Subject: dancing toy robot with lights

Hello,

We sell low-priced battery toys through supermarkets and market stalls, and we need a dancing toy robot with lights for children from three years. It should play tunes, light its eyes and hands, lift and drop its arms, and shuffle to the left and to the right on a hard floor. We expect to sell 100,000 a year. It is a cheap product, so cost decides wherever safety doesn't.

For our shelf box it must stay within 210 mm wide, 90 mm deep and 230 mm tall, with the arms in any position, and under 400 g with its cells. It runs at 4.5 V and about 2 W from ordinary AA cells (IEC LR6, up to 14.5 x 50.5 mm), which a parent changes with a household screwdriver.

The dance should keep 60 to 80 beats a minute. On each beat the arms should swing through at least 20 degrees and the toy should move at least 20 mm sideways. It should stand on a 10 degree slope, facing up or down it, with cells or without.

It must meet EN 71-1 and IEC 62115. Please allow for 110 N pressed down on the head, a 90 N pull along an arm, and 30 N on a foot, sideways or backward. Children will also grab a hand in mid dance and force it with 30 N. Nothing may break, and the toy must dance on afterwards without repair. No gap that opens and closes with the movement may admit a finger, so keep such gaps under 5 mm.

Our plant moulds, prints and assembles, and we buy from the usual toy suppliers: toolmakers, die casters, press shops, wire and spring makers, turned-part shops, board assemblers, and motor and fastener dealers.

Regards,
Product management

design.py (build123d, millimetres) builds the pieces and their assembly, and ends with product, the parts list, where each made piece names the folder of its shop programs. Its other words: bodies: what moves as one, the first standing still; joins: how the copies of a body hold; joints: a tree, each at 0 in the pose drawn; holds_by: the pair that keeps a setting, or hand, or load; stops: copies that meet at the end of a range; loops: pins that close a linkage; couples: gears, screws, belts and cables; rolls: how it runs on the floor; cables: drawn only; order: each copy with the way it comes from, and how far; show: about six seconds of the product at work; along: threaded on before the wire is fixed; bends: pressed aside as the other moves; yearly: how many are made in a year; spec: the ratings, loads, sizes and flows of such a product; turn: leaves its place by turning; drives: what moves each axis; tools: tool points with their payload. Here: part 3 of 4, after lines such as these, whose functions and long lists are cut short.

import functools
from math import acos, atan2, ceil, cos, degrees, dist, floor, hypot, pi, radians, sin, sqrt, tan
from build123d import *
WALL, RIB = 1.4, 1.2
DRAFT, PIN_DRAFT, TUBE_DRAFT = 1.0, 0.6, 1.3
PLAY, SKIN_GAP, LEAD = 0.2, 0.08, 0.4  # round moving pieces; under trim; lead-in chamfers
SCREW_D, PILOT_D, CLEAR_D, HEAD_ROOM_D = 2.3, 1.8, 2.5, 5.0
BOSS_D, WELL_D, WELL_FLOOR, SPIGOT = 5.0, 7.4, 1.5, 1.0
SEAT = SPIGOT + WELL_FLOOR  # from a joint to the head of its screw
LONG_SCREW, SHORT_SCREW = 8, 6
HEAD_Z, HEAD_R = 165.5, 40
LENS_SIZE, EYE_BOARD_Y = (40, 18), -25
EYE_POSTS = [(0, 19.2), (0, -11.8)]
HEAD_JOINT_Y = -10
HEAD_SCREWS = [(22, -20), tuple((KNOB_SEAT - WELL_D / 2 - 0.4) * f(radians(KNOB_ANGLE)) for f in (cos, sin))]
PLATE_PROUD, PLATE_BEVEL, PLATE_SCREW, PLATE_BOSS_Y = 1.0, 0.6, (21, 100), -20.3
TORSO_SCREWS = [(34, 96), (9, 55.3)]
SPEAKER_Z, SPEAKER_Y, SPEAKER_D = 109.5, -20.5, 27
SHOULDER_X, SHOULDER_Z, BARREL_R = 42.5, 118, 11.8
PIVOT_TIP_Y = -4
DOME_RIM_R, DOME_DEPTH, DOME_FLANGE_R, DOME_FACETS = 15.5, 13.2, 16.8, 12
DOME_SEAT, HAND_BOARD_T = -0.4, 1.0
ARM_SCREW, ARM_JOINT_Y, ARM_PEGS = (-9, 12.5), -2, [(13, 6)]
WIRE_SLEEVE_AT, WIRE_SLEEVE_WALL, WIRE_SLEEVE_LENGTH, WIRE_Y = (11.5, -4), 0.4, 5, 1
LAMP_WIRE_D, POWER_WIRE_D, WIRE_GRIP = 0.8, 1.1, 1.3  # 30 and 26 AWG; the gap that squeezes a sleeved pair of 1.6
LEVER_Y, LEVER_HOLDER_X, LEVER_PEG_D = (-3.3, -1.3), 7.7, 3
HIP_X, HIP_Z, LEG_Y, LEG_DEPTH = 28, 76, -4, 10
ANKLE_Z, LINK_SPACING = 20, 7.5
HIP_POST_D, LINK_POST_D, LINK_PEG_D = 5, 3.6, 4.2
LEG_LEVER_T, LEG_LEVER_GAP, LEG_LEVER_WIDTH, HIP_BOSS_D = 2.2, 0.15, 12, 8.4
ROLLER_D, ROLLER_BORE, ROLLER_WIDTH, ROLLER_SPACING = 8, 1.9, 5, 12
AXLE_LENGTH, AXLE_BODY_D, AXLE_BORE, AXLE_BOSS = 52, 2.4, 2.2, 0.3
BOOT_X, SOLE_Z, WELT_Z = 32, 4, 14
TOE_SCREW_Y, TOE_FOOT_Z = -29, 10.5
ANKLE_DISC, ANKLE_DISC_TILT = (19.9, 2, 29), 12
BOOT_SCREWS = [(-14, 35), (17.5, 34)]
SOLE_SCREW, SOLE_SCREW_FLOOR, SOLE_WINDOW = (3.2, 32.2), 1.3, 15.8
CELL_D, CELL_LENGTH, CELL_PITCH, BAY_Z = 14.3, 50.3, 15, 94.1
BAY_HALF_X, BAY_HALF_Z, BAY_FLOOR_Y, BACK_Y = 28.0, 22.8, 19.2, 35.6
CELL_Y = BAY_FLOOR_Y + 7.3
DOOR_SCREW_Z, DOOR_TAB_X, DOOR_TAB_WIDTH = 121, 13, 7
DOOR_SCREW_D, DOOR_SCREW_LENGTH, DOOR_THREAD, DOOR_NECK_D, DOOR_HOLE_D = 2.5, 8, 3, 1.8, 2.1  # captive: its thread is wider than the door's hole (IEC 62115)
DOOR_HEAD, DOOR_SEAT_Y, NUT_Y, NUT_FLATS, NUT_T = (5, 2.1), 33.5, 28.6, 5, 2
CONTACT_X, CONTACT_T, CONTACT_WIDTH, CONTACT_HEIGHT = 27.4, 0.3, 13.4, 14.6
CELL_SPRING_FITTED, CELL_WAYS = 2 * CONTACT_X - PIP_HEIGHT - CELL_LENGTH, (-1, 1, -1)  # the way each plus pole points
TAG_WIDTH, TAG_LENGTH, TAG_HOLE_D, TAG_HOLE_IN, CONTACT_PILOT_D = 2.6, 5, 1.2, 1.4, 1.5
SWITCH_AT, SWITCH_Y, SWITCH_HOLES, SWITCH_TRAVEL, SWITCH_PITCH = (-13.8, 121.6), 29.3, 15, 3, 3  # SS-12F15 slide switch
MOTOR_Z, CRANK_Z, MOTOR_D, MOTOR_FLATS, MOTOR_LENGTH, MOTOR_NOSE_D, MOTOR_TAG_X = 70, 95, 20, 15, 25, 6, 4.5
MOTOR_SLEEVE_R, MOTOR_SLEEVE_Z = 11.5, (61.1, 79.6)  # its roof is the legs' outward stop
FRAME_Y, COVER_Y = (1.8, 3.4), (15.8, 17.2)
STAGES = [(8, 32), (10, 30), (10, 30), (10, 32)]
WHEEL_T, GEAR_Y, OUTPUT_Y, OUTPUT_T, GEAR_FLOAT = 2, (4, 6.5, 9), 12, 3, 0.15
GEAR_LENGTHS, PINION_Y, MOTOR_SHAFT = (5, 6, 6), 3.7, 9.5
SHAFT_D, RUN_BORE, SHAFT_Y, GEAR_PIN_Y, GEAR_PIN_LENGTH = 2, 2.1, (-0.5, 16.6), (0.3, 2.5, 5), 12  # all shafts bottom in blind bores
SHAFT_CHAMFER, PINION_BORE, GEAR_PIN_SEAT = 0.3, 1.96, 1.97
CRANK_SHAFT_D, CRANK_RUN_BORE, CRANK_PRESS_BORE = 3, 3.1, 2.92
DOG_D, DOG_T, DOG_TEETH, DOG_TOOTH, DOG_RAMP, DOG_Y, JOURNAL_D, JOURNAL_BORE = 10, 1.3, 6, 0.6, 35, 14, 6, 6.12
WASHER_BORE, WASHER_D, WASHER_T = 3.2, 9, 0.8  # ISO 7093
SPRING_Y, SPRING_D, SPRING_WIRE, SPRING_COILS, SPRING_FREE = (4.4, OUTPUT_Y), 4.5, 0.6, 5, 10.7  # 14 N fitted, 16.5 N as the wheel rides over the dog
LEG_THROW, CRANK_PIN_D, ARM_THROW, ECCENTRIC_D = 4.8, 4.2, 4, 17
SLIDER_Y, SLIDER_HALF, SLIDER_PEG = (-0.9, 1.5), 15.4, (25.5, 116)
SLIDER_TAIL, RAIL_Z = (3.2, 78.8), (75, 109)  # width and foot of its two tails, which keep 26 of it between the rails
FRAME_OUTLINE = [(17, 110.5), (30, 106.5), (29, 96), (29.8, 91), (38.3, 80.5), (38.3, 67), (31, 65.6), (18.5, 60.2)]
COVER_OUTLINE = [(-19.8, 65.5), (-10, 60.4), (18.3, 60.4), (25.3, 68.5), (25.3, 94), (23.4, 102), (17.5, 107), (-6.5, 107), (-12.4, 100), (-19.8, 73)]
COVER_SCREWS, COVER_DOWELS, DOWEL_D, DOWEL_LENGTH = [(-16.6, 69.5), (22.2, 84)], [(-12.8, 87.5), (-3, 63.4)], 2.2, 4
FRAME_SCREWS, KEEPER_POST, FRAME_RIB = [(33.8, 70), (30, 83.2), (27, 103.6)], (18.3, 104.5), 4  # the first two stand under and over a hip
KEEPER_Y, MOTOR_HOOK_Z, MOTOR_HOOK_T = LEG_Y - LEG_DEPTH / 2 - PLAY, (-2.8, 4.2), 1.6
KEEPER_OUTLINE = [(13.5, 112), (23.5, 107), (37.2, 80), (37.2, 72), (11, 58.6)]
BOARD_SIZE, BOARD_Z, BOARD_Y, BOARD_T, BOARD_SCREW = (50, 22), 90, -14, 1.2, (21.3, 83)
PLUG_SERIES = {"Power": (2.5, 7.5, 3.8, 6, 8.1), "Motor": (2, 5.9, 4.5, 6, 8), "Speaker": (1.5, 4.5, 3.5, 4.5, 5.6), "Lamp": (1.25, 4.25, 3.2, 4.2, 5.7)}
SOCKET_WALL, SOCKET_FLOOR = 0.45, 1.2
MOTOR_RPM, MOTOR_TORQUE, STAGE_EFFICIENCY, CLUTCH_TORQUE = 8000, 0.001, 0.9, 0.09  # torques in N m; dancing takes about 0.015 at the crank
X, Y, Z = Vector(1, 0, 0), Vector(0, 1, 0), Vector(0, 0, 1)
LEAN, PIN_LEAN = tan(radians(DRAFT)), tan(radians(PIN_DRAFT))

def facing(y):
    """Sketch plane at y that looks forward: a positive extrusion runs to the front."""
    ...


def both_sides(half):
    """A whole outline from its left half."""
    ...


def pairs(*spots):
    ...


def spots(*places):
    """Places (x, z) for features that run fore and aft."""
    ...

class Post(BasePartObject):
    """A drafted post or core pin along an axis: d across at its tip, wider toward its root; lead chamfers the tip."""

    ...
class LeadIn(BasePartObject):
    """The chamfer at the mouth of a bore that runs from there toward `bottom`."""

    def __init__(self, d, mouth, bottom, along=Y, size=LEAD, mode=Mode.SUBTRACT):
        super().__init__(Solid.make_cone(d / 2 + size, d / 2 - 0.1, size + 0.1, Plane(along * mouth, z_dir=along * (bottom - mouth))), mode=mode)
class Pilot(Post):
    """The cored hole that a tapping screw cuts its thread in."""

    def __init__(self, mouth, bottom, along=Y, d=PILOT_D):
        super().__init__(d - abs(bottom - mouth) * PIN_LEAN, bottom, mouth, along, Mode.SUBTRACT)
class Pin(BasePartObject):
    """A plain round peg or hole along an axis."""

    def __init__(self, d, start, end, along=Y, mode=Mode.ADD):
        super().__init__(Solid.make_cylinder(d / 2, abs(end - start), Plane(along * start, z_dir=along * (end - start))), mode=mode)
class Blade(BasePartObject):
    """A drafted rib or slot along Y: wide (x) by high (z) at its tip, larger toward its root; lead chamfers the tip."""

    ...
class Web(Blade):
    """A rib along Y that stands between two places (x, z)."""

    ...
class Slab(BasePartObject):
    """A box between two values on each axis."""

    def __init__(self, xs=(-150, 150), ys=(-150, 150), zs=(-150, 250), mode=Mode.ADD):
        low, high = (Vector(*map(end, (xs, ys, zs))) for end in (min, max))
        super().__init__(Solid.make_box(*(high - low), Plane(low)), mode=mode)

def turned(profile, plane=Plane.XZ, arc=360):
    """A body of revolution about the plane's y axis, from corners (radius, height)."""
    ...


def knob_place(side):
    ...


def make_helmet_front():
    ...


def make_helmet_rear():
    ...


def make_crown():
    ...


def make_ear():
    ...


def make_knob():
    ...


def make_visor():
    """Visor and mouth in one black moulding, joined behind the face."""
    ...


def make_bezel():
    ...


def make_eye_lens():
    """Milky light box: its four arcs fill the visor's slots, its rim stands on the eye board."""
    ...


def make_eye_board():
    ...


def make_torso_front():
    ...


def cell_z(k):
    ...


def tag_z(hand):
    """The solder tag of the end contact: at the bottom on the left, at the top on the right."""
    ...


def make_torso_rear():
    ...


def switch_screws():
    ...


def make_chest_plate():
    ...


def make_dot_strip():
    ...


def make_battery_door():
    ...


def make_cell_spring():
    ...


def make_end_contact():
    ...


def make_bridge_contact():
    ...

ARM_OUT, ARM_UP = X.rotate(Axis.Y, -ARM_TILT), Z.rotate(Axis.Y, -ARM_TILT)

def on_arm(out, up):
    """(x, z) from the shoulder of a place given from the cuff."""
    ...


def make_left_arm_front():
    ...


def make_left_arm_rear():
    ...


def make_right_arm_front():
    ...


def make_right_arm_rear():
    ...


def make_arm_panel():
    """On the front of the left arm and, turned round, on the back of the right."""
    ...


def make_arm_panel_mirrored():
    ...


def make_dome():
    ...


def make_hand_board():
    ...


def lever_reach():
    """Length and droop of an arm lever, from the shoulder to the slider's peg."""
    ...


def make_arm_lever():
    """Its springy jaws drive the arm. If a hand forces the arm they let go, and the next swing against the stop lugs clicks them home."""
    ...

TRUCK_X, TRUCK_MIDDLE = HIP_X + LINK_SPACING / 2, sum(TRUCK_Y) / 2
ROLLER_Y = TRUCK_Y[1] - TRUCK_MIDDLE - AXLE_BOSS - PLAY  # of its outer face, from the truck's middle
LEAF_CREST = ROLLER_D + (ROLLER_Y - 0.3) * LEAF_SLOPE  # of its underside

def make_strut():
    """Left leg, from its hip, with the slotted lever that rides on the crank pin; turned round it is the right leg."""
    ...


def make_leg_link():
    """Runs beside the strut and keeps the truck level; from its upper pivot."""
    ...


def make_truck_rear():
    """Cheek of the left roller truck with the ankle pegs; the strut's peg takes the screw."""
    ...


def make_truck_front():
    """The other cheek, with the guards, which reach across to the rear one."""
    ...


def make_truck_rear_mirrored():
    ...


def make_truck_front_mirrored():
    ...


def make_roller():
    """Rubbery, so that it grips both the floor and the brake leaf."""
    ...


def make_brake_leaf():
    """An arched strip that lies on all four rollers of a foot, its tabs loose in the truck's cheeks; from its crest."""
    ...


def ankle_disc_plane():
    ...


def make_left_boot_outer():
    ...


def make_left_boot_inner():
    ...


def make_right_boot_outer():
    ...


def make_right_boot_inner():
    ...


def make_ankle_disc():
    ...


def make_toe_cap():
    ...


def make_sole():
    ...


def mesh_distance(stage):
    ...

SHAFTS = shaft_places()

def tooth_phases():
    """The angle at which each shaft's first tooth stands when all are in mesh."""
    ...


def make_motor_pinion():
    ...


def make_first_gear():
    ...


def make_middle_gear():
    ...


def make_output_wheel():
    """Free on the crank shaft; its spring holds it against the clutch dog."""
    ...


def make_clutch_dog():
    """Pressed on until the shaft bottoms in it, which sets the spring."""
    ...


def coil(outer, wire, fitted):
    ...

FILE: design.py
@functools.cache
def make_clutch_spring():
    return coil(SPRING_D, SPRING_WIRE, SPRING_Y[1] - SPRING_Y[0])


def wire_shaft(length, d=SHAFT_D):  # drawn without its knurls
    with BuildPart() as shaft:
        Pin(d, 0, length, Z)
        chamfer(shaft.edges().filter_by(GeomType.CIRCLE), SHAFT_CHAMFER)
    return shaft.part


@functools.cache
def make_crank_shaft():
    """Knurled at both ends, for crank and clutch dog."""
    return wire_shaft(SHAFT_Y[1] - SHAFT_Y[0], CRANK_SHAFT_D)


@functools.cache
def make_gear_pin():
    """Knurled where it stands in the frame; the cover steadies its other end."""
    return wire_shaft(GEAR_PIN_LENGTH)


@functools.cache
def make_axle():
    """Knurled under both rollers, which are pressed up to the shoulders of its body; its plain ends run in the truck."""
    half = ROLLER_Y - ROLLER_WIDTH
    with BuildPart() as axle:
        add(wire_shaft(AXLE_LENGTH))
        Pin(AXLE_BODY_D, AXLE_LENGTH / 2 - half, AXLE_LENGTH / 2 + half, Z)
    return axle.part


@functools.cache
def make_crank():
    """An eccentric for the arms' slider and, a quarter turn from it, a pin for the legs. The frame lies between the eccentric and the washer on its journal."""
    front, rear, end = LEG_Y + LEG_LEVER_GAP + LEG_LEVER_T + 0.3, FRAME_Y[0] - PLAY, SPRING_Y[0] - WASHER_T
    with BuildPart() as crank:
        with spots((ARM_THROW, 0)):
            Pin(ECCENTRIC_D, front, rear)
        chamfer(crank.edges().group_by(Axis.Y)[0], LEAD)
        with spots((0, LEG_THROW)):
            Post(CRANK_PIN_D - 0.05, LEG_Y - LEG_LEVER_T - 1.6, front + LEAD, lead=2 * LEAD)
        Pin(JOURNAL_D, rear, end)
        Pin(CRANK_PRESS_BORE, SHAFT_Y[0], end, mode=Mode.SUBTRACT)
        LeadIn(CRANK_PRESS_BORE, end, front, size=0.3)
        with spots((ARM_THROW + 3.1, 0)):
            Pin(6.4, front, rear, mode=Mode.SUBTRACT)
    return crank.part


@functools.cache
def make_arm_slider():
    """From the crank's axis, in mid stroke. Polypropylene, which doesn't swell between its rails."""
    peg_x, peg_z = SLIDER_PEG[0], SLIDER_PEG[1] - CRANK_Z
    bottom, foot = -ECCENTRIC_D / 2 - 2.4, SLIDER_TAIL[1] - CRANK_Z
    with BuildPart() as slider:
        with BuildSketch(facing(SLIDER_Y[1])):
            with Locations((0, (peg_z + foot) / 2)):
                RectangleRounded(2 * SLIDER_HALF, peg_z - foot, 1)
            with Locations((0, bottom)):
                RectangleRounded(2 * (SLIDER_HALF - SLIDER_TAIL[0]), 10, 2, align=(Align.CENTER, Align.MAX), mode=Mode.SUBTRACT)
            with Locations((0, peg_z)):
                SlotCenterToCenter(2 * peg_x, 5)
            SlotCenterToCenter(2 * ARM_THROW + 0.4, ECCENTRIC_D + PLAY, mode=Mode.SUBTRACT)
            with Locations((0, peg_z - 6.3)):
                SlotOverall(16, 6.4, mode=Mode.SUBTRACT)
        extrude(amount=SLIDER_Y[1] - SLIDER_Y[0])
        with spots(*pairs((peg_x, peg_z))):
            Post(LEVER_PEG_D - 0.04, LEVER_Y[0] - 0.9, SLIDER_Y[0], lead=0.6)
    return slider.part


def motor_outline(grow=0.0):
    with BuildSketch() as outline:
        Circle(MOTOR_D / 2 + grow)
        Rectangle(2 * MOTOR_D, MOTOR_FLATS + 2 * grow, mode=Mode.INTERSECT)
    return outline.sketch


def motor_sleeve_outline(grow=0.0):
    low, high = MOTOR_SLEEVE_Z
    with BuildSketch() as outline:
        with Locations((0, MOTOR_Z)):
            Circle(MOTOR_SLEEVE_R + grow)
        with Locations((0, (low + high) / 2)):
            Rectangle(2 * MOTOR_D, high - low + 2 * grow, mode=Mode.INTERSECT)
    return outline.sketch


@functools.cache
def make_gear_frame():
    """Front half of the gearbox; it carries the motor, the slider's rails and the hips."""
    front, rear = FRAME_Y
    hip, under, over = (HIP_X, HIP_Z), *FRAME_SCREWS[:2]
    with BuildPart() as frame:
        with BuildSketch(facing(front)):  # sleeve round the motor; the retaining plate holds its mouth
            add(motor_sleeve_outline((front - LEG_Y) * PIN_LEAN))
        extrude(amount=front - KEEPER_Y + WALL, taper=PIN_DRAFT)
        chamfer(frame.edges().group_by(Axis.Y)[0], 0.3)
        with spots(SHAFTS[1]):
            Post(4.2, SLIDER_Y[0], front)
        with BuildSketch(facing(front)):
            with Locations((0, MOTOR_Z)):
                add(motor_outline(0.08))
        extrude(amount=front - KEEPER_Y + 2 * WALL, taper=-PIN_DRAFT, mode=Mode.SUBTRACT)
        with BuildSketch(facing(rear)) as outline:
            Polygon(*both_sides(FRAME_OUTLINE)[::-1], align=None)
            fillet(outline.vertices(), 2)
        extrude(amount=rear - front)
        with spots(*pairs((SLIDER_HALF + 0.15 + RIB / 2, sum(RAIL_Z) / 2))):
            Blade(RIB - 0.05, RAIL_Z[1] - RAIL_Z[0], SLIDER_Y[0] - 0.3, front, lead=0.3)
        with spots(*pairs(hip)):
            Post(HIP_POST_D, KEEPER_Y - SPIGOT, front, lead=LEAD)
            Pin(7.6, LEG_Y + LEG_DEPTH / 2 + PLAY, front)
        with spots(*pairs(KEEPER_POST)):
            Post(BOSS_D, KEEPER_Y, front)
        with spots(*pairs((HIP_X + LINK_SPACING, HIP_Z))):
            Post(LINK_POST_D - 0.1, KEEPER_Y - WALL - LEAD, front, lead=2 * LEAD)
            Post(LINK_POST_D + 1.4, LEG_Y + LEG_DEPTH / 2 + PLAY, front)
        with spots(*pairs(under, over)):  # sockets for the torso's posts, and ribs from them to the hip
            Post(WELL_D - 0.2, rear + FRAME_RIB, rear)
        for socket in (under, over):
            for start, end in zip(pairs(socket), pairs(hip)):
                Web(start, end, rear + FRAME_RIB - PLAY, rear, WALL)
        with spots(*pairs(hip)):
            Post(3, rear + FRAME_RIB, rear)
        with spots(*pairs(under, over)):
            Post(BOSS_D - 0.1, rear, rear + FRAME_RIB, mode=Mode.SUBTRACT)
            LeadIn(BOSS_D, rear + FRAME_RIB, rear, size=0.3)
        with spots(*COVER_DOWELS):
            Post(DOWEL_D, rear + DOWEL_LENGTH, rear, lead=LEAD)
        for k, (last, (x, z)) in enumerate(zip(SHAFTS, SHAFTS[1:4])):  # each gear's thrust boss stands aside from the wheel before it
            aside = 0.65 / mesh_distance(k)
            with spots((x + (x - last[0]) * aside, z + (z - last[1]) * aside)):
                Post(4.6, GEAR_Y[k] - GEAR_FLOAT, rear)
            with spots((x, z)):
                Pin(GEAR_PIN_SEAT, GEAR_PIN_Y[k], GEAR_Y[k], mode=Mode.SUBTRACT)
        for place, bore in ((SHAFTS[0], MOTOR_NOSE_D + 0.1), (SHAFTS[4], JOURNAL_BORE)):
            with spots(place):
                Pin(bore, front, rear, mode=Mode.SUBTRACT)
                LeadIn(bore, front, rear, size=0.3)
        with spots(*COVER_SCREWS, *pairs(*FRAME_SCREWS)):
            Pin(CLEAR_D, front, rear, mode=Mode.SUBTRACT)
        with spots(*pairs(hip)):
            Pilot(KEEPER_Y - SPIGOT, front - 1)
        with spots(*pairs(KEEPER_POST)):
            Pilot(KEEPER_Y, rear - 1)
    return frame.part


def cover_body(inset=0.0):
    with BuildPart() as body:
        with BuildSketch(facing(FRAME_Y[1])) as outline:
            Polygon(*COVER_OUTLINE, align=None)
            fillet(outline.vertices(), 4)
            if inset:
                offset(amount=-inset)
        extrude(amount=FRAME_Y[1] - COVER_Y[not inset], taper=PIN_DRAFT)
    return body.part


@functools.cache
def make_gear_cover():
    ends = [y + length + GEAR_FLOAT for y, length in zip(GEAR_Y, GEAR_LENGTHS)]
    with BuildPart() as cover:
        add(cover_body())
        with BuildPart(mode=Mode.SUBTRACT):
            add(cover_body(RIB - 0.1))
            with spots(*COVER_SCREWS, *COVER_DOWELS):
                Post(BOSS_D - 0.3, FRAME_Y[1], COVER_Y[0], mode=Mode.SUBTRACT)
            for place, end in zip(SHAFTS[1:], ends):
                with spots(place):
                    Post(4, end, COVER_Y[0], mode=Mode.SUBTRACT)
        for place, end in zip(SHAFTS[1:], ends):
            with spots(place):
                Pin(SHAFT_D + 0.05, end, COVER_Y[1], mode=Mode.SUBTRACT)
                LeadIn(SHAFT_D + 0.05, end, COVER_Y[1])
        with spots(SHAFTS[4]):
            Pin(JOURNAL_BORE, *COVER_Y, mode=Mode.SUBTRACT)
        with spots(*COVER_SCREWS):
            Pilot(FRAME_Y[1], COVER_Y[0])
        with spots(*COVER_DOWELS):
            Pilot(FRAME_Y[1], COVER_Y[0], d=DOWEL_D + 0.12)
            LeadIn(DOWEL_D + 0.25, FRAME_Y[1], COVER_Y[0], size=0.3)
    return cover.part

@functools.cache
def make_retaining_plate():
    """Keeps the legs on their posts, the slider on its rails and the motor in its sleeve; it carries the main board."""
    front, motor_end = KEEPER_Y - WALL, FRAME_Y[0] - MOTOR_LENGTH - PLAY
    side_x, hook_z, hook_width = MOTOR_SLEEVE_R + 0.25, MOTOR_Z + sum(MOTOR_HOOK_Z) / 2, MOTOR_HOOK_Z[1] - MOTOR_HOOK_Z[0]
    with BuildPart() as plate:
        with BuildSketch(facing(KEEPER_Y)) as outline:
            Polygon(*both_sides(KEEPER_OUTLINE)[::-1], align=None)
            fillet(outline.vertices(), 2)
            add(motor_sleeve_outline(0.05), mode=Mode.SUBTRACT)
            with Locations((0, CRANK_Z)):
                Circle(9, mode=Mode.SUBTRACT)
            with Locations(*pairs(KEEPER_POST)):
                Circle(CLEAR_D / 2, mode=Mode.SUBTRACT)
            with Locations(*pairs((HIP_X + LINK_SPACING + 1.5, HIP_Z))):  # forks that carry the tips of the links' posts
                SlotCenterToCenter(3, LINK_POST_D + 0.05, mode=Mode.SUBTRACT)
        extrude(amount=WALL)
        with spots(*pairs((HIP_X, HIP_Z))):  # sockets that carry the tips of the hip posts
            Post(WELL_D + 0.4, front - SPIGOT, front)
            Pin(HIP_POST_D + 0.1, KEEPER_Y - SPIGOT, KEEPER_Y, mode=Mode.SUBTRACT)
            Pin(CLEAR_D, front - SPIGOT, KEEPER_Y, mode=Mode.SUBTRACT)
        for side in (1, -1):  # hooks in front of the motor's end cap
            with spots((side * (side_x + MOTOR_HOOK_T / 2), hook_z)):
                Blade(MOTOR_HOOK_T, hook_width, motor_end - MOTOR_HOOK_T, front)
            Slab((side * 6.4, side * (side_x + 0.5)), (motor_end, motor_end - MOTOR_HOOK_T), [MOTOR_Z + z for z in MOTOR_HOOK_Z])
        with spots((0, hook_z)):
            Blade(2 * side_x, hook_width + 0.6, motor_end, KEEPER_Y, mode=Mode.SUBTRACT)
        with spots(*pairs((11.5, 109.3))):
            Post(2.6, SLIDER_Y[0] - PLAY, KEEPER_Y)
        with spots(*pairs((18, BOARD_Z + 8.5))):
            Post(2.4, BOARD_Y, front)
        with spots(*pairs(BOARD_SCREW)):
            Post(BOSS_D, BOARD_Y, front)
            Pilot(BOARD_Y, KEEPER_Y)
    return plate.part


@functools.cache
def make_main_board():
    with BuildPart() as board:
        with BuildSketch():
            RectangleRounded(*BOARD_SIZE, 1)
            with Locations(*pairs((BOARD_SCREW[0], BOARD_SCREW[1] - BOARD_Z))):
                Circle(CLEAR_D / 2, mode=Mode.SUBTRACT)
        extrude(amount=BOARD_T)
    return board.part


# ---------------------------------------------------------------- bought parts

def cross_recess(d, high):
    with BuildPart() as recess:
        with BuildSketch(Plane.XY.offset(high)):
            Rectangle(d, 0.22 * d)
            Rectangle(0.22 * d, d)
        extrude(amount=-0.6 * high)
    return recess.part


@functools.cache
def make_screw(d=SCREW_D, length=LONG_SCREW):
    head, high = 1.9 * d, 0.83 * d
    with BuildPart() as screw:
        add(turned([(0.1 * d, -length), (d / 2, 0.8 * d - length), (d / 2, 0), (head / 2, 0), (head / 2, 0.58 * high), (0.33 * head, high)]))
        add(cross_recess(d, high), mode=Mode.SUBTRACT)
    return screw.part


@functools.cache
def make_door_screw():
    """Pan head of ISO 7045; threaded at its tip only, and necked from there to the head."""
    (head, high), tip, shoulder = DOOR_HEAD, -DOOR_SCREW_LENGTH, DOOR_THREAD - DOOR_SCREW_LENGTH
    with BuildPart() as screw:
        add(turned([(DOOR_NECK_D / 2, tip), (DOOR_SCREW_D / 2, tip + 0.35), (DOOR_SCREW_D / 2, shoulder), (DOOR_NECK_D / 2, shoulder), (DOOR_NECK_D / 2, 0),
                    (head / 2, 0), (head / 2, 0.45 * high), (0.3 * head, high)]))
        add(cross_recess(DOOR_SCREW_D, high), mode=Mode.SUBTRACT)
    return screw.part


@functools.cache
def make_door_nut():
    with BuildPart() as nut:
        with BuildSketch():
            RegularPolygon(NUT_FLATS / 2, 6, major_radius=False)
            Circle(DOOR_SCREW_D / 2, mode=Mode.SUBTRACT)
        extrude(amount=NUT_T)
    return nut.part


@functools.cache
def make_thrust_washer():
    """Lies behind the frame, under the clutch's spring, and stops the crank from sliding forward."""
    with BuildPart() as washer:
        Pin(WASHER_D, 0, WASHER_T, Z)
        Pin(WASHER_BORE, 0, WASHER_T, Z, mode=Mode.SUBTRACT)
    return washer.part


@functools.cache
def make_socket(series):
    """Stands on the board at z = 0; the slot in its wall keys the plug."""
    # Drawn without its pins
    pitch, wide, deep, high, _ = PLUG_SERIES[series]
    with BuildPart() as socket:
        Slab((-wide / 2, wide / 2), (-deep / 2, deep / 2), (0, high))
        Slab(*[(SOCKET_WALL - size / 2, size / 2 - SOCKET_WALL) for size in (wide, deep)], (SOCKET_FLOOR, high), mode=Mode.SUBTRACT)
        Slab((-pitch / 2, pitch / 2), (-deep, 0), (SOCKET_FLOOR, high), mode=Mode.SUBTRACT)
    return socket.part


@functools.cache
def make_plug(series):
    """As it sits in its socket."""
    pitch, wide, deep, high, mated = PLUG_SERIES[series]
    with BuildPart() as plug:
        Slab(*[(SOCKET_WALL - size / 2, size / 2 - SOCKET_WALL) for size in (wide, deep)], (SOCKET_FLOOR, mated))
        Slab((0.1 - pitch / 2, pitch / 2 - 0.1), (-deep / 2, 0), (SOCKET_FLOOR + 1, mated))
        Slab((-wide / 2, wide / 2), (-deep / 2, deep / 2), (mated - 0.7, mated))
        with Locations(*[(side * pitch / 2, 0, 0) for side in (1, -1)]):
            Pin(min(pitch - 0.35, 1.4), high - 1, mated, Z, mode=Mode.SUBTRACT)
    return plug.part


@functools.cache
def make_wire_sleeve():
    """Stretched flat over a hand's two wires, side by side; two posts of the arm squeeze it onto them."""
    with BuildPart() as sleeve:
        with BuildSketch():
            SlotCenterToCenter(LAMP_WIRE_D, LAMP_WIRE_D + 2 * WIRE_SLEEVE_WALL)
            SlotCenterToCenter(LAMP_WIRE_D, LAMP_WIRE_D, mode=Mode.SUBTRACT)
        extrude(amount=WIRE_SLEEVE_LENGTH / 2, both=True)
    return sleeve.part


@functools.cache
def make_motor():
    """130 frame: the shaft leaves along +z from the face at z = 0."""
    # Drawn without its capacitor and vents
    with BuildPart() as motor:
        with BuildSketch():
            add(motor_outline())
        extrude(amount=-MOTOR_LENGTH)
        Pin(10, -MOTOR_LENGTH, -MOTOR_LENGTH - 2, Z)
        Pin(MOTOR_NOSE_D, 0, 1.6, Z)
        for side in (1, -1):  # solder tags
            Slab((side * MOTOR_TAG_X - 1, side * MOTOR_TAG_X + 1), (-MOTOR_FLATS / 2 - 1.5, 0), (1.5 - MOTOR_LENGTH, 1.9 - MOTOR_LENGTH))
        Pin(SHAFT_D + 0.05, 1.6, -MOTOR_LENGTH, Z, mode=Mode.SUBTRACT)
    return motor.part


@functools.cache
def make_motor_shaft():
    with BuildPart() as shaft:
        Pin(SHAFT_D, 0.1 - MOTOR_LENGTH, MOTOR_SHAFT, Z)
    return shaft.part


@functools.cache
def make_cell():
    return turned([(CELL_D / 2 - 0.4, 0), (CELL_D / 2, 0.5), (CELL_D / 2, 48.6), (CELL_D / 2 - 0.4, 49.1), (2.55, 49.1), (2.55, CELL_LENGTH)])


@functools.cache
def make_speaker():
    """Its face on z = 0, the magnet toward +z."""
    with BuildPart() as speaker:
        add(turned([(SPEAKER_D / 2, 0), (SPEAKER_D / 2, 1.8), (SPEAKER_D / 2 - 2, 1.8), (7, 3), (6.5, 3), (6.5, 5)]))
        add(turned([(SPEAKER_D / 2 - 1.5, 0), (5, 1.2)]), mode=Mode.SUBTRACT)
    return speaker.part


@functools.cache
def make_switch():
    """Its mounting plate under z = 0, the knob toward +z."""
    with BuildPart() as switch:
        with BuildSketch():
            RectangleRounded(SWITCH_HOLES + 4.4, 5.6, 1)
            with Locations(*pairs((SWITCH_HOLES / 2, 0))):
                Circle(1.1, mode=Mode.SUBTRACT)
        extrude(amount=-0.5)
        Slab((-5.3, 5.3), (-2.8, 2.8), (-5, 0))
        for x in (-SWITCH_PITCH, 0, SWITCH_PITCH):
            Slab((x - 0.2, x + 0.2), (-0.8, 0.8), (-8, -5))
        Slab((-1.5 - SWITCH_TRAVEL / 2, 1.5 + SWITCH_TRAVEL / 2), (-1.55, 1.55), (-2.5, 0), mode=Mode.SUBTRACT)
    return switch.part


@functools.cache
def make_switch_knob():
    with BuildPart() as knob:
        Slab((-1.5, 1.5), (-1.5, 1.5), (-2.5, 8))
    return knob.part


# ---------------------------------------------------------------- places

def aft(x, y, z, turn=0.0):
    """A piece whose own z axis points backward."""
    return Location(Plane((x, y, z), x_dir=(cos(radians(turn)), 0, sin(radians(turn))), z_dir=Y))


def fore(x, y, z):
    """A piece whose own z axis points forward."""
    return Location(Plane((x, y, z), x_dir=X, z_dir=-Y))


def handed(hand, x, y, z):
    """A piece of the left side (1), or the same turned round for the right (-1)."""
    return Location((hand * x, y, z), (0, 0, 90 - 90 * hand))


def cuff_place(hand, up=0.0, way=1):
    x, z = on_arm(0, up)
    return handed(hand, SHOULDER_X, 0, SHOULDER_Z) * Location(Plane((x, 0, z), x_dir=Y, z_dir=ARM_UP * way))


def contact_place(hand, z):
    return Location(Plane((hand * (CONTACT_X + CONTACT_T), BAY_FLOOR_Y + CONTACT_HEIGHT, z), x_dir=Z * hand, z_dir=X * -hand))


def ankle_disc_place(hand):
    x, y, z = ANKLE_DISC
    return handed(hand, BOOT_X + x, y, z) * Location(Plane((0, 0, 0), x_dir=Y, z_dir=ankle_disc_plane().z_dir))


HANDS = (1, -1)
AXLES = [hand * (TRUCK_X + side * ROLLER_SPACING / 2) for hand in HANDS for side in (-1, 1)]
HAND_BOARD_BACK = DOME_SEAT + RIB + HAND_BOARD_T + 0.02
SOCKETS = {"power": ("Power", -13, 83.3), "motor": ("Motor", -4.4, 83.3), "speaker": ("Speaker", 4.4, 83.3),
           "eyes": ("Lamp", 13, 83.3), "left hand": ("Lamp", 20.8, 91), "right hand": ("Lamp", -20.8, 91)}  # series, x, z; any lamp may go into any lamp's socket
EYE_PADS_Z, HAND_PADS_OUT, PAD_PITCH = -1.5, 4, 3.6

if __name__ == "__main__":
    head, phases = Location((0, 0, HEAD_Z)), tooth_phases()
    left_shoulder, right_shoulder = (Location((hand * SHOULDER_X, 0, SHOULDER_Z)) for hand in HANDS)
    left_boot, right_boot = (Location((hand * BOOT_X, 0, 0)) for hand in HANDS)
    on_shaft = lambda k, y: aft(SHAFTS[k][0], y, SHAFTS[k][1], phases[k])
    on_board = lambda series: [fore(x, BOARD_Y - BOARD_T, z) for kind, x, z in SOCKETS.values() if kind == series]
    screw, short_screw = make_screw(), make_screw(SCREW_D, SHORT_SCREW)
    assembly = Compound(children=[
        Location() * make_torso_rear(),  # Torso rear-1
        Location() * make_torso_front(),  # Torso front-1
        Location() * make_chest_plate(),  # Chest plate-1
        Location() * make_dot_strip(),  # Dot strip-1
        Location() * make_battery_door(),  # Battery door-1
        aft(0, NUT_Y - NUT_T, DOOR_SCREW_Z, 30) * make_door_nut(),  # Door nut-1
        *[contact_place(hand, BAY_Z - hand * CELL_PITCH) * make_end_contact() for hand in HANDS],  # End contact
        *[contact_place(hand, BAY_Z + hand * CELL_PITCH / 2) * make_bridge_contact() for hand in HANDS],  # Bridge contact
        *[Location(Plane((-way * CONTACT_X, CELL_Y, cell_z(k)), z_dir=X * way)) * make_cell_spring() for k, way in enumerate(CELL_WAYS)],  # Cell spring
        *[Location(Plane((way * (CELL_SPRING_FITTED - CONTACT_X), CELL_Y, cell_z(k)), z_dir=X * way)) * make_cell() for k, way in enumerate(CELL_WAYS)],  # Cell
        aft(SWITCH_AT[0], SWITCH_Y, SWITCH_AT[1]) * make_switch(),  # Switch-1
        aft(SWITCH_AT[0] - SWITCH_TRAVEL / 2, SWITCH_Y, SWITCH_AT[1]) * make_switch_knob(),  # Switch knob-1
        aft(0, SPEAKER_Y, SPEAKER_Z) * make_speaker(),  # Speaker-1
        fore(0, BOARD_Y, BOARD_Z) * make_main_board(),  # Main board-1
        *[place * make_socket("Power") for place in on_board("Power")],  # Power socket
        *[place * make_plug("Power") for place in on_board("Power")],  # Power plug
        *[place * make_socket("Motor") for place in on_board("Motor")],  # Motor socket
        *[place * make_plug("Motor") for place in on_board("Motor")],  # Motor plug
        *[place * make_socket("Speaker") for place in on_board("Speaker")],  # Speaker socket
        *[place * make_plug("Speaker") for place in on_board("Speaker")],  # Speaker plug
        *[place * make_socket("Lamp") for place in on_board("Lamp")],  # Lamp socket
        *[place * make_plug("Lamp") for place in on_board("Lamp")],  # Lamp plug
        head * make_helmet_front(),  # Helmet front-1
        head * make_helmet_rear(),  # Helmet rear-1
        head * make_crown(),  # Crown-1
        *[handed(hand, 0, 0, HEAD_Z) * make_ear() for hand in HANDS],  # Ear pod
        *[head * knob_place(hand) * make_knob() for hand in HANDS],  # Head knob
        head * make_visor(),  # Visor-1
        head * make_bezel(),  # Visor bezel-1
        head * make_eye_lens(),  # Eye lens-1
        fore(0, EYE_BOARD_Y + BOARD_T, HEAD_Z) * make_eye_board(),  # Eye board-1
        Location() * make_gear_frame(),  # Gear frame-1
        Location() * make_gear_cover(),  # Gear cover-1
        Location() * make_retaining_plate(),  # Retaining plate-1
        aft(0, FRAME_Y[0], MOTOR_Z) * make_motor(),  # Motor-1
        aft(0, FRAME_Y[0], MOTOR_Z) * make_motor_shaft(),  # Motor shaft-1
        on_shaft(0, PINION_Y) * make_motor_pinion(),  # Motor pinion-1
        *[on_shaft(k, y) * make_gear_pin() for k, y in enumerate(GEAR_PIN_Y, 1)],  # Gear pin
        on_shaft(1, GEAR_Y[0]) * make_first_gear(),  # First gear-1
        *[on_shaft(k, GEAR_Y[k - 1]) * make_middle_gear() for k in (2, 3)],  # Middle gear
        on_shaft(4, OUTPUT_Y) * make_output_wheel(),  # Output wheel-1
        on_shaft(4, DOG_Y) * make_clutch_dog(),  # Clutch dog-1
        on_shaft(4, SPRING_Y[0]) * make_clutch_spring(),  # Clutch spring-1
        on_shaft(4, SPRING_Y[0] - WASHER_T) * make_thrust_washer(),  # Thrust washer-1
        on_shaft(4, SHAFT_Y[0]) * make_crank_shaft(),  # Crank shaft-1
        Location((0, 0, CRANK_Z)) * make_crank(),  # Crank-1
        Location((0, 0, CRANK_Z)) * make_arm_slider(),  # Arm slider-1
        left_shoulder * make_left_arm_front(),  # Left arm front-1
        left_shoulder * make_left_arm_rear(),  # Left arm rear-1
        right_shoulder * make_right_arm_front(),  # Right arm front-1
        right_shoulder * make_right_arm_rear(),  # Right arm rear-1
        *[handed(hand, SHOULDER_X, 0, SHOULDER_Z) * make_arm_panel() for hand in HANDS],  # Arm panel
        *[handed(-hand, -SHOULDER_X, 0, SHOULDER_Z) * make_arm_panel_mirrored() for hand in HANDS],  # Mirrored arm panel
        *[handed(hand, SHOULDER_X, sum(LEVER_Y) / 2, SHOULDER_Z) * aft(0, 0, 0, lever_reach()[1]) * make_arm_lever() for hand in HANDS],  # Arm lever
        *[Location(Plane((hand * (SHOULDER_X + WIRE_SLEEVE_AT[0]), WIRE_Y, SHOULDER_Z + WIRE_SLEEVE_AT[1]), x_dir=Z, z_dir=X)) * make_wire_sleeve() for hand in HANDS],  # Wire sleeve
        *[cuff_place(hand) * make_dome() for hand in HANDS],  # Dome
        *[cuff_place(hand, HAND_BOARD_BACK, -1) * make_hand_board() for hand in HANDS],  # Hand board
        *[handed(hand, HIP_X, LEG_Y - hand * LEG_LEVER_GAP, HIP_Z) * make_strut() for hand in HANDS],  # Leg strut
        *[handed(hand, HIP_X + LINK_SPACING, LEG_Y, HIP_Z) * make_leg_link() for hand in HANDS],  # Leg link
        Location((TRUCK_X, 0, 0)) * make_truck_rear(),  # Truck rear-1
        Location((TRUCK_X, 0, 0)) * make_truck_front(),  # Truck front-1
        Location((-TRUCK_X, 0, 0)) * make_truck_rear_mirrored(),  # Mirrored truck rear-1
        Location((-TRUCK_X, 0, 0)) * make_truck_front_mirrored(),  # Mirrored truck front-1
        *[Location((hand * TRUCK_X, TRUCK_MIDDLE, LEAF_CREST)) * make_brake_leaf() for hand in HANDS],  # Brake leaf
        *[aft(x, TRUCK_MIDDLE - AXLE_LENGTH / 2, ROLLER_D / 2) * make_axle() for x in AXLES],  # Axle
        *[Location(Plane((x, TRUCK_MIDDLE + way * (ROLLER_Y - ROLLER_WIDTH), ROLLER_D / 2), x_dir=X, z_dir=Y * way)) * make_roller() for x in AXLES for way in (-1, 1)],  # Roller
        left_boot * make_left_boot_outer(),  # Left boot outer-1
        left_boot * make_left_boot_inner(),  # Left boot inner-1
        right_boot * make_right_boot_outer(),  # Right boot outer-1
        right_boot * make_right_boot_inner(),  # Right boot inner-1
        *[ankle_disc_place(hand) * make_ankle_disc() for hand in HANDS],  # Ankle disc
        *[boot * make_toe_cap() for boot in (left_boot, right_boot)],  # Toe cap
        *[boot * make_sole() for boot in (left_boot, right_boot)],  # Sole
        *[aft(x, LEG_Y + SEAT, z) * screw for x, z in pairs(*TORSO_SCREWS)],  # Torso screw
        *[aft(hand * SHOULDER_X, PIVOT_TIP_Y + SEAT, SHOULDER_Z) * screw for hand in HANDS],  # Shoulder screw
        *[aft(x, HEAD_JOINT_Y + SEAT, HEAD_Z + z) * screw for x, z in pairs(*HEAD_SCREWS)],  # Helmet screw
        *[aft(x, EYE_BOARD_Y + BOARD_T, HEAD_Z + z) * short_screw for x, z in EYE_POSTS],  # Eye screw
        *[aft(x, PLATE_BOSS_Y + RIB, z) * short_screw for x, z in pairs(PLATE_SCREW)],  # Chest screw
        aft(0, DOOR_SEAT_Y, DOOR_SCREW_Z) * make_door_screw(),  # Door screw-1
        *[fore(x, SWITCH_Y - 0.5, z) * make_screw(2, 5) for x, z in switch_screws()],  # Switch screw
        *[fore(x, FRAME_Y[0], z) * screw for x, z in COVER_SCREWS],  # Gearbox screw
        *[fore(x, FRAME_Y[0], z) * screw for x, z in pairs(*FRAME_SCREWS)],  # Frame screw
        *[fore(x, KEEPER_Y - WALL - pad, z) * screw for post, pad in (((HIP_X, HIP_Z), SPIGOT), (KEEPER_POST, 0)) for x, z in pairs(post)],  # Plate screw
        *[fore(x, BOARD_Y - BOARD_T, z) * short_screw for x, z in pairs(BOARD_SCREW)],  # Board screw
        *[aft(hand * (SHOULDER_X + on_arm(*ARM_SCREW)[0]), ARM_JOINT_Y + SEAT, SHOULDER_Z + on_arm(*ARM_SCREW)[1]) * screw for hand in HANDS],  # Arm screw
        *[fore(hand * HIP_X, KEEPER_Y - SEAT, ANKLE_Z) * screw for hand in HANDS],  # Truck screw
        *[Location(Plane((hand * (BOOT_X - SEAT), y, z), z_dir=X * -hand)) * screw for hand in HANDS for y, z in BOOT_SCREWS],  # Boot screw
        *[Location((hand * BOOT_X, TOE_SCREW_Y, WELT_Z - 2 - SEAT), (180, 0, 0)) * screw for hand in HANDS],  # Toe screw
        *[Location((hand * BOOT_X + side * SOLE_SCREW[0], SOLE_SCREW[1], WELT_Z - SOLE_SCREW_FLOOR), (180, 0, 0)) * short_screw for hand in HANDS for side in (1, -1)],  # Sole screw
    ])


# ---------------------------------------------------------------- product

WHITE, GREY, BLACK, NATURAL = "#f0f1e6 plastic", "#92977f plastic", "#141416 plastic", "#efe8d2 plastic"
UP, DOWN, FRONT, REAR = [0, 0, 1], [0, 0, -1], [0, -1, 0], [0, 1, 0]
SIDES = {1: "left", -1: "right"}
TRUCKS = {1: ("Truck rear-1", "Truck front-1"), -1: ("Mirrored truck rear-1", "Mirrored truck front-1")}
CONNECTORS = {"Power": "JST EH, 3 A", "Motor": "JST PH, 2 A", "Speaker": "JST ZH, 1 A", "Lamp": "Molex PicoBlade, 1 A"}
MATES = [(f"{series} socket-{n}", f"{series} plug-{n}") for series in CONNECTORS for n in range(1, 1 + [kind for kind, *_ in SOCKETS.values()].count(series))]
RATIO = functools.reduce(lambda ratio, stage: ratio * stage[1] / stage[0], STAGES, 1)  # 115.2, for 69 rpm at the crank
SPRUNG_CONTACTS = ["End contact-1", "Bridge contact-2", "Bridge contact-1"]  # at the minus pole of each cell
GEARS = ["motor", "first gear", "second gear", "third gear", "crank"]
MESHES = [("Motor pinion-1", "First gear-1"), ("First gear-1", "Middle gear-1"), ("Middle gear-1", "Middle gear-2"), ("Middle gear-2", "Output wheel-1")]
MOTOR, SWITCH = "130 brushed DC motor, 3 to 6 V, 8000 rpm and 0.35 A at 1 mN m, knurled shaft, 100 nF across its tags", "slide switch of the SS-12F15 pattern, 1 A at 6 V, with detent"


def made(material, finish, *names, **more):
    return {name: {"folder": name.lower().replace(" ", "_"), "material": material, "finish": finish, **more} for name in names}


def bought(what, *names):
    return {name: {"bought": what} for name in names}


def copies(name, *numbers):
    return [f"{name}-{number}" for number in numbers]


def put(names, way=None, travel=30):
    return {"put": [names] if isinstance(names, str) else names, **({"from": way, "travel": travel} if way else {})}


def swing(angle_of):
    """Least and greatest angle of a limb over one turn of the crank."""
    angles = [angle_of(radians(turn)) - angle_of(0) for turn in range(360)]
    return [floor(min(angles) * 10) / 10, ceil(max(angles) * 10) / 10]


# Both leg levers ride on one pin, so the legs run a fifth of a turn apart. As a leg comes upright its spur presses the brake leaf on that
# foot's rollers, which then drag with up to 0.8 N; as it swings out it lets them run. So the more upright foot always holds while
# the other rolls: the toy steps to one side, and back when the board reverses the motor.
HIP_RANGE = swing(lambda turn: -degrees(atan2(CRANK_Z - HIP_Z + LEG_THROW * cos(turn), HIP_X + LEG_THROW * sin(turn))))
STRIDE, SHOW_TURNS = 24, 3  # mm for each turn of the crank, on a hard floor, of the 26 by which the feet part
ARM_RANGE = swing(lambda turn: degrees(atan2(SHOULDER_Z - SLIDER_PEG[1] + ARM_THROW * sin(turn), SHOULDER_X - SLIDER_PEG[0])))


def hinge(name, on, moves, x, y, z, hand=1, **more):
    return {"name": name, "type": "hinge", "on": on, "moves": moves, "at": [x, y, z], "axis": [0, -hand, 0], **more}


def limb_bodies(hand):
    side, n, Side = SIDES[hand], 1 if hand > 0 else 2, SIDES[hand].title()
    return {
        # The lever turns on the hub when a hand forces the arm
        f"{side} arm": [f"{Side} arm front-1", f"{Side} arm rear-1", *(f"{name}-{n}" for name in ("Arm panel", "Mirrored arm panel", "Arm lever", "Dome", "Hand board", "Wire sleeve", "Arm screw"))],
        f"{side} leg": [f"{Side} boot outer-1", f"{Side} boot inner-1", *(f"{name}-{n}" for name in ("Leg strut", "Ankle disc", "Toe cap", "Sole", "Toe screw")),
                        *copies("Boot screw", 2 * n - 1, 2 * n), *copies("Sole screw", 2 * n - 1, 2 * n)],
        f"{side} link": [f"Leg link-{n}"],
        f"{side} truck": [*TRUCKS[hand], f"Truck screw-{n}", f"Brake leaf-{n}"],
        **{f"{side} {which} roller": [f"Axle-{k}", *copies("Roller", 2 * k - 1, 2 * k)] for which, k in (("inner", 2 * n - 1), ("outer", 2 * n))},
    }


def limb_joints(hand):
    side = SIDES[hand]
    return [
        hinge(f"{side} shoulder", "torso", f"{side} arm", hand * SHOULDER_X, 0, SHOULDER_Z, hand, range=ARM_RANGE),  # by hand on to STOP_ANGLE
        hinge(f"{side} hip", "torso", f"{side} leg", hand * HIP_X, LEG_Y, HIP_Z, hand, range=HIP_RANGE),
        hinge(f"{side} link", "torso", f"{side} link", hand * (HIP_X + LINK_SPACING), LEG_Y, HIP_Z, hand, range=HIP_RANGE),
        hinge(f"{side} ankle", f"{side} leg", f"{side} truck", hand * HIP_X, LEG_Y, ANKLE_Z, -hand, range=HIP_RANGE),
        *(hinge(f"{side} {which} roller", f"{side} truck", f"{side} {which} roller", hand * (TRUCK_X + way * ROLLER_SPACING / 2), 0, ROLLER_D / 2, -1) for which, way in (("inner", -1), ("outer", 1))),
    ]


def limb_loops(hand):
    side = SIDES[hand]
    return [
        {"between": [f"{side} leg", "crank"], "type": "slot", "at": [0, LEG_Y - hand * (LEG_LEVER_GAP + LEG_LEVER_T / 2), CRANK_Z + LEG_THROW], "axis": REAR, "along": [-hand * HIP_X, 0, CRANK_Z + LEG_THROW - HIP_Z]},
        {"between": [f"{side} arm", "slider"], "type": "slot", "at": [hand * SLIDER_PEG[0], sum(LEVER_Y) / 2, SLIDER_PEG[1]], "axis": REAR, "along": [hand * (SHOULDER_X - SLIDER_PEG[0]), 0, SHOULDER_Z - SLIDER_PEG[1]]},
        {"between": [f"{side} link", f"{side} truck"], "at": [hand * (HIP_X + LINK_SPACING), LEG_Y, ANKLE_Z], "axis": REAR},
    ]


def limb_steps(hand):
    side, n, Side, outward, inward = SIDES[hand], 1 if hand > 0 else 2, SIDES[hand].title(), [hand, 0, 0], [-hand, 0, 0]
    return [
        {"group": f"{side} lamp", "steps": [put(f"Dome-{n}"), put(f"Hand board-{n}", [hand * ARM_UP.X, 0, ARM_UP.Z], 15)]},
        {"group": f"{side} arm", "steps": [
            put(f"{Side} arm front-1"), put(f"@{side} lamp", REAR, 40), put([f"Arm lever-{n}", f"Wire sleeve-{n}"], REAR), put(f"{Side} arm rear-1", REAR),
            put(f"Arm screw-{n}", REAR), put(f"Arm panel-{n}", [0, -hand, 0]), put(f"Mirrored arm panel-{n}", [0, hand, 0])]},
        *({"group": f"axle {k}", "steps": [put(f"Axle-{k}"), put(f"Roller-{2 * k - 1}", FRONT, 12), put(f"Roller-{2 * k}", REAR, 12)]} for k in (2 * n - 1, 2 * n)),
        {"group": f"{side} leg", "steps": [
            put(TRUCKS[hand][0]), put(f"@axle {2 * n - 1}", FRONT, 45), put(f"@axle {2 * n}", FRONT, 45), {"put": [f"Brake leaf-{n}"], "path": [[0, -3, 0.6], [0, 0, 1], [0, -50, 0]]},
            put(f"Leg strut-{n}", FRONT), put(f"Leg link-{n}", FRONT), put(TRUCKS[hand][1], FRONT, 50), put(f"Truck screw-{n}", FRONT, 35), put(f"{Side} boot inner-1", inward, 40), put(f"{Side} boot outer-1", outward, 40),
            put(copies("Boot screw", 2 * n - 1, 2 * n), inward, 35), put(f"Ankle disc-{n}", [hand * cos(radians(ANKLE_DISC_TILT)), 0, sin(radians(ANKLE_DISC_TILT))], 10)]},
    ]


def lead(d, colour, *stops):
    """A wire through stops (x, y, z) in the torso, or (x, y, z, body)."""
    points = [Vector(stop[:3]) for stop in stops]
    ways = [(b - a).normalized() for a, b in zip(points, points[1:])]
    ways = [ways[0], *((a + b).normalized() for a, b in zip(ways, ways[1:])), ways[-1]]
    return {"d": d, "finish": f"{colour} plastic", "through": [[(*stop, "torso")[3], list(point), list(way)] for stop, point, way in zip(stops, points, ways)]}


def plugged(name, pin, toward, bend=3.4):
    """The last bend of a wire, which comes from the side toward (x, z) into pin 1 (-1) or 2 (1) of its plug."""
    series, x, z = SOCKETS[name]
    pitch, *_, high, mated = PLUG_SERIES[series]
    x, face = x + pin * pitch / 2, BOARD_Y - BOARD_T
    return [(x + toward[0] * bend, face - mated - bend, z + toward[1] * bend), (x, face - mated, z), (x, face - high + 1, z)]


def hand_lead(hand, pin):
    arm, y, beside = f"{SIDES[hand]} arm", WIRE_Y, LAMP_WIRE_D / 2 * pin * hand
    grip = [(WIRE_SLEEVE_AT[0] + end * WIRE_SLEEVE_LENGTH / 2, WIRE_SLEEVE_AT[1] + beside, y) for end in (1.2, -1.2)]
    inside = [(*on_arm(HAND_PADS_OUT, up), PAD_PITCH / 2 * pin * hand) for up in (HAND_BOARD_BACK, 8)] + [(*on_arm(0, 19), y + beside), *grip]
    inside += [(x, z + beside, y) for x, z in ((4.4, -6.2), (-1, -7.4), (-7, -5.4))]
    return lead(LAMP_WIRE_D, "red" if pin < 0 else "black", *((hand * (SHOULDER_X + x), side, SHOULDER_Z + z, arm) for x, z, side in inside),
                (hand * 31, y + beside, 111.5), (hand * 31.4, y + beside - 1, 106.5), (hand * (32.2 + 0.5 * pin), -5, 104), (hand * 31, -12, 102 + 0.5 * pin), (hand * 26.8, -20, 96 + 0.5 * pin),
                *plugged(f"{SIDES[hand]} hand", pin, (hand * 0.7, 0.7), 2.4))


def speaker_lead(pin):
    """100 mm, so that it is plugged in with the chest lying beside the toy; the slack lies in a loop behind the speaker."""
    loop = [(-9, -18.2, 114), (-12.5, -14.8, 115.5), (-15, -13.2, 119.5), (-10, -13, 123), (-1, -13, 122.8), (4.5, -13, 119), (4.5, -13, 111), (-1, -13, 106.5), (-9, -13, 106.5),
            (-14.5, -15.2, 104), (-14.8, -19, 98), (-10, -22.4, 92), (-2, -23.2, 90.4), (3.4, -23.4, 88.6)]
    return lead(LAMP_WIRE_D, "white", *((x, y + 0.45 * pin * (k > 0), z + 2 * pin * (k == 0)) for k, (x, y, z) in enumerate(loop)), *plugged("speaker", pin, (0, 1), 2.4))


TAG_Y = BAY_FLOOR_Y - TAG_LENGTH + TAG_HOLE_IN
TAG_X = CONTACT_X + CONTACT_T / 2
MOTOR_TAG = (FRAME_Y[0] - MOTOR_LENGTH + 1.5, MOTOR_Z + MOTOR_FLATS / 2 + 1)
CABLES = [
    lead(POWER_WIRE_D, "red", (-TAG_X, TAG_Y, tag_z(-1)), (-24.5, 12.5, 118), (-19, 10.5, 122.5), (-13, 12.8, 123), (SWITCH_AT[0] + SWITCH_PITCH, 18, SWITCH_AT[1]), (SWITCH_AT[0] + SWITCH_PITCH, SWITCH_Y - 8, SWITCH_AT[1])),
    lead(POWER_WIRE_D, "red", (SWITCH_AT[0], SWITCH_Y - 8, SWITCH_AT[1]), (SWITCH_AT[0], 16, 120.3), (-19, 10, 114), (-30, 7, 108.5), (-34, 1, 103.5), (-34, -6, 102), (-31.5, -14, 100),
         (-28.5, -18.5, 92), (-24, -23.4, 85.5), *plugged("power", -1, (-1, 0))),
    lead(POWER_WIRE_D, "black", (TAG_X, TAG_Y, tag_z(1)), (27.2, 12, 78), (26.6, 10, 84), (28.5, 9, 88.6), (33.5, 6.5, 89.6), (35.6, 1, 88.6), (35.4, -8, 88.4), (31, -17.5, 86.4), (21, -24.6, 86), (5, -27.4, 88), (-4, -27.8, 87), *plugged("power", 1, (0.9, 0.4))),
    lead(POWER_WIRE_D, "red", (-MOTOR_TAG_X, *MOTOR_TAG), (-8.6, -22, 78.6), (-11.6, -24.6, 79), (-10.6, -27.2, 80.4), *plugged("motor", -1, (-0.7, -0.5))),
    lead(POWER_WIRE_D, "blue", (MOTOR_TAG_X, *MOTOR_TAG), (3, -25, 79.4), *plugged("motor", 1, (0.7, -0.55), 3.8)),
    *map(speaker_lead, (-1, 1)),
    *(lead(LAMP_WIRE_D, colour, (PAD_PITCH / 2 * pin, EYE_BOARD_Y + BOARD_T, HEAD_Z + EYE_PADS_Z), (1.5 * pin, -17, HEAD_Z - 5), (3 + pin, -9, 140), (6 + pin, -9, 126), (11 + pin, -13, 115), (14.6 + 0.6 * pin, -16.8, 103), (14 + pin, -21, 93),
           *plugged("eyes", pin, (0, 1), 2.4)) for pin, colour in ((-1, "yellow"), (1, "black"))),
    *(hand_lead(hand, pin) for hand in HANDS for pin in (-1, 1)),
]

product = {
    "name": "Dancing toy robot with lights",
    "yearly": 100000,
    "pieces": {
        **made("ABS", WHITE, "Torso rear", set=True),
        **made("ABS", WHITE, "Torso front", "Battery door", "Helmet front", "Helmet rear", "Arm panel", "Mirrored arm panel",
               "Left boot outer", "Left boot inner", "Right boot outer", "Right boot inner", "Sole"),
        **made("PA6-GF30", WHITE, "Truck rear", "Truck front", "Mirrored truck rear", "Mirrored truck front"),
        **made("ABS", GREY, "Left arm front", "Left arm rear", "Right arm front", "Right arm rear", "Toe cap", "Ankle disc"),
        **made("ABS", BLACK, "Chest plate", "Dot strip", "Crown", "Ear pod", "Head knob", "Visor"),
        **made("ABS", "#dc6a68 plastic", "Visor bezel"),
        **made("PC", "#e9f5ff plastic", "Eye lens"),
        **made("PC", "clear", "Dome"),
        **made("ABS", NATURAL, "Gear frame", "Gear cover", "Retaining plate"),
        **made("PA6", WHITE, "Leg strut", "Leg link"),
        **made("acetal (POM)", "white plastic", "Motor pinion", "First gear", "Middle gear", "Output wheel", "Clutch dog", "Crank", "Arm lever"),
        **made("PP", NATURAL, "Arm slider"),
        **made("TPE", "light grey rubber", "Roller"),
        **made("stainless spring steel 301", "stainless steel", "Brake leaf", flexible=True),
        **made("steel DC01", "nickel", "End contact", "Bridge contact"),
        **made("spring steel", "nickel", "Cell spring"),
        **made("spring steel", "steel", "Clutch spring"),
        **made("cold-heading steel C10C", "zinc steel", "Crank shaft", "Gear pin", "Axle"),
        **made("FR4", "green", "Main board", "Eye board", "Hand board"),
        "Motor": {"bought": MOTOR, "finish": "zinc steel", "material": "steel", "grams": 16},
        "Motor shaft": {"bought": MOTOR, "finish": "steel", "material": "steel", "grams": 0.85},
        "Switch": {"bought": SWITCH, "finish": "zinc steel", "material": "steel", "grams": 0.8},
        "Switch knob": {"bought": SWITCH, "finish": "black plastic", "material": "PA6", "grams": 0.1},
        "Speaker": {"bought": "speaker 27 mm, 8 ohm 0.5 W", "finish": "black plastic", "material": "ABS", "grams": 4},
        "Wire sleeve": {"bought": "silicone sleeve 1.2 x 0.4, 5 long", "finish": "black rubber", "material": "silicone"},
        **{f"{series} {half}": {"bought": f"2-pin connector {what}, {half}", "finish": "white plastic", "material": "PA6"} for series, what in CONNECTORS.items() for half in ("socket", "plug")},

        "Door screw": {"bought": "captive pan head screw M2.5 x 8, cross recess, 3 of thread", "finish": "zinc steel", "material": "steel",
                       "threads": [{"male": True, "d": DOOR_SCREW_D, "pitch": 0.45, "from": [0, 0, DOOR_THREAD - DOOR_SCREW_LENGTH], "to": [0, 0, -DOOR_SCREW_LENGTH]}]},
        "Thrust washer": {"bought": "large washer ISO 7093, 3.2 x 9 x 0.8", "finish": "zinc steel", "material": "steel"},
        **bought("ISO4032 M2.5", "Door nut"),
        **bought("CELL AA", "Cell"),
        **bought(f"TAPPING {SCREW_D}x{LONG_SCREW}", *(f"{use} screw" for use in ("Torso", "Shoulder", "Helmet", "Gearbox", "Frame", "Plate", "Arm", "Truck", "Boot", "Toe"))),
        **bought(f"TAPPING {SCREW_D}x{SHORT_SCREW}", *(f"{use} screw" for use in ("Eye", "Chest", "Board", "Sole"))),
        **bought("TAPPING 2x5", "Switch screw"),
    },
    "bodies": {
        "torso": ["Torso rear-1"],
        "motor": ["Motor shaft-1", "Motor pinion-1"],
        "first gear": ["First gear-1"],
        "second gear": ["Middle gear-1"],
        "third gear": ["Middle gear-2"],
        "crank": ["Crank-1", "Crank shaft-1", "Clutch dog-1", "Thrust washer-1", "Clutch spring-1", "Output wheel-1"],  # the wheel slips on the shaft above CLUTCH_TORQUE
        "slider": ["Arm slider-1"],
        "switch": ["Switch knob-1"],
        **limb_bodies(1), **limb_bodies(-1),
    },
    "joins": [
        ["Motor pinion-1", "Motor shaft-1", "press"], ["Crank-1", "Crank shaft-1", "press"], ["Clutch dog-1", "Crank shaft-1", "press"],
        *([pin, "Gear frame-1", "press"] for pin in copies("Gear pin", 1, 2, 3)),
        *([f"Roller-{k}", f"Axle-{(k + 1) // 2}", "press"] for k in range(1, 9)),
        *([f"Cell spring-{k}", plate, "solder"] for k, plate in enumerate(SPRUNG_CONTACTS, 1)),
        *([plate, "Torso rear-1", "press"] for plate in (*SPRUNG_CONTACTS, "End contact-2")),  # held by their barbs
        ["Door nut-1", "Torso rear-1", "press"], ["Torso rear-1", "Door nut-1", "stake"],
        *([f"Sole-{n}", f"{SIDES[hand].title()} boot {half}-1", "snap"] for n, hand in enumerate(HANDS, 1) for half in ("outer", "inner")),
        *([socket, "Main board-1", "solder"] for socket, _ in MATES), *([plug, socket, "press"] for socket, plug in MATES),
        ["Visor bezel-1", "Visor-1", "glue"], ["Dot strip-1", "Torso front-1", "glue"], ["Speaker-1", "Torso front-1", "glue"],
        ["Arm panel-1", "Left arm front-1", "glue"], ["Mirrored arm panel-1", "Left arm rear-1", "glue"],
        ["Arm panel-2", "Right arm rear-1", "glue"], ["Mirrored arm panel-2", "Right arm front-1", "glue"],
        ["Ankle disc-1", "Left boot outer-1", "glue"], ["Ankle disc-2", "Right boot outer-1", "glue"],
    ],
    "joints": [
        *(hinge(name, "torso", name, x, FRAME_Y[1], z) for name, (x, z) in zip(GEARS[::-1], SHAFTS[::-1])),
        {"name": "slider", "type": "slide", "on": "torso", "moves": "slider", "at": [0, 0, CRANK_Z], "axis": UP, "range": [-ARM_THROW, ARM_THROW]},
        *limb_joints(1), *limb_joints(-1),
        {"name": "switch", "type": "slide", "on": "torso", "moves": "switch", "at": [SWITCH_AT[0], SWITCH_Y, SWITCH_AT[1]], "axis": [1, 0, 0], "range": [0, SWITCH_TRAVEL], "holds_by": ["Switch knob-1", "Switch-1"]},
    ],
    "stops": [{"joint": "switch", "at": end, "between": ["Switch knob-1", "Switch-1"]} for end in (0, SWITCH_TRAVEL)]
    + [{"joint": f"{SIDES[hand]} hip", "at": HIP_RANGE[1], "between": [f"Leg strut-{n}", "Gear frame-1"]} for n, hand in enumerate(HANDS, 1)],
    "bends": [[f"Brake leaf-{n}", f"Leg strut-{n}"] for n in (1, 2)],
    "loops": [{"between": ["slider", "crank"], "type": "slot", "at": [ARM_THROW, sum(SLIDER_Y) / 2, CRANK_Z], "axis": REAR, "along": [1, 0, 0]}, *limb_loops(1), *limb_loops(-1)],
    "couples": [{"follows": GEARS[k], "drive": GEARS[k + 1], "ratio": -STAGES[k][1] / STAGES[k][0], "between": list(MESHES[k])} for k in (3, 2, 1, 0)],
    "drives": [{"joint": "crank", "by": ["Motor-1", "Motor shaft-1"], "rated": round(MOTOR_TORQUE * RATIO * STAGE_EFFICIENCY ** len(STAGES), 3), "peak": CLUTCH_TORQUE, "speed": round(6 * MOTOR_RPM / RATIO)}],
    "tools": [{"on": f"Dome-{n}", "at": list(cuff_place(hand, -DOME_DEPTH).position), "payload_kg": 0} for n, hand in enumerate(HANDS, 1)],  # the hands hold only their lamps
    "rolls": {"along": [1, 0, 0], "wheels": [[f"{SIDES[hand]} {which} roller", *copies("Roller", 2 * k - 1, 2 * k)] for hand, first in zip(HANDS, (1, 3)) for k, which in enumerate(("inner", "outer"), first)]},
    # One rail: three AA cells, 4.5 V, 0.5 A running and 1.3 A for an instant at the start, through the slide switch (on with its knob toward +x),
    # then a polarity guard and a 0.75 A resettable fuse on the main board. The switch stops everything.
    # Motor: 4 A bridge, 26 AWG pair. Speaker: transistor, 30 AWG pair. Eyes and each hand: 30 AWG pairs, resistors at the lamps.
    # The sound chip works from 2.0 V and has its own diode and capacitor; it brakes the motor for 0.2 s before it reverses it.
    # At the main board supply, motor, speaker and lamps each have a plug series of their own. The chip's songs and program are left out
    "cables": CABLES,
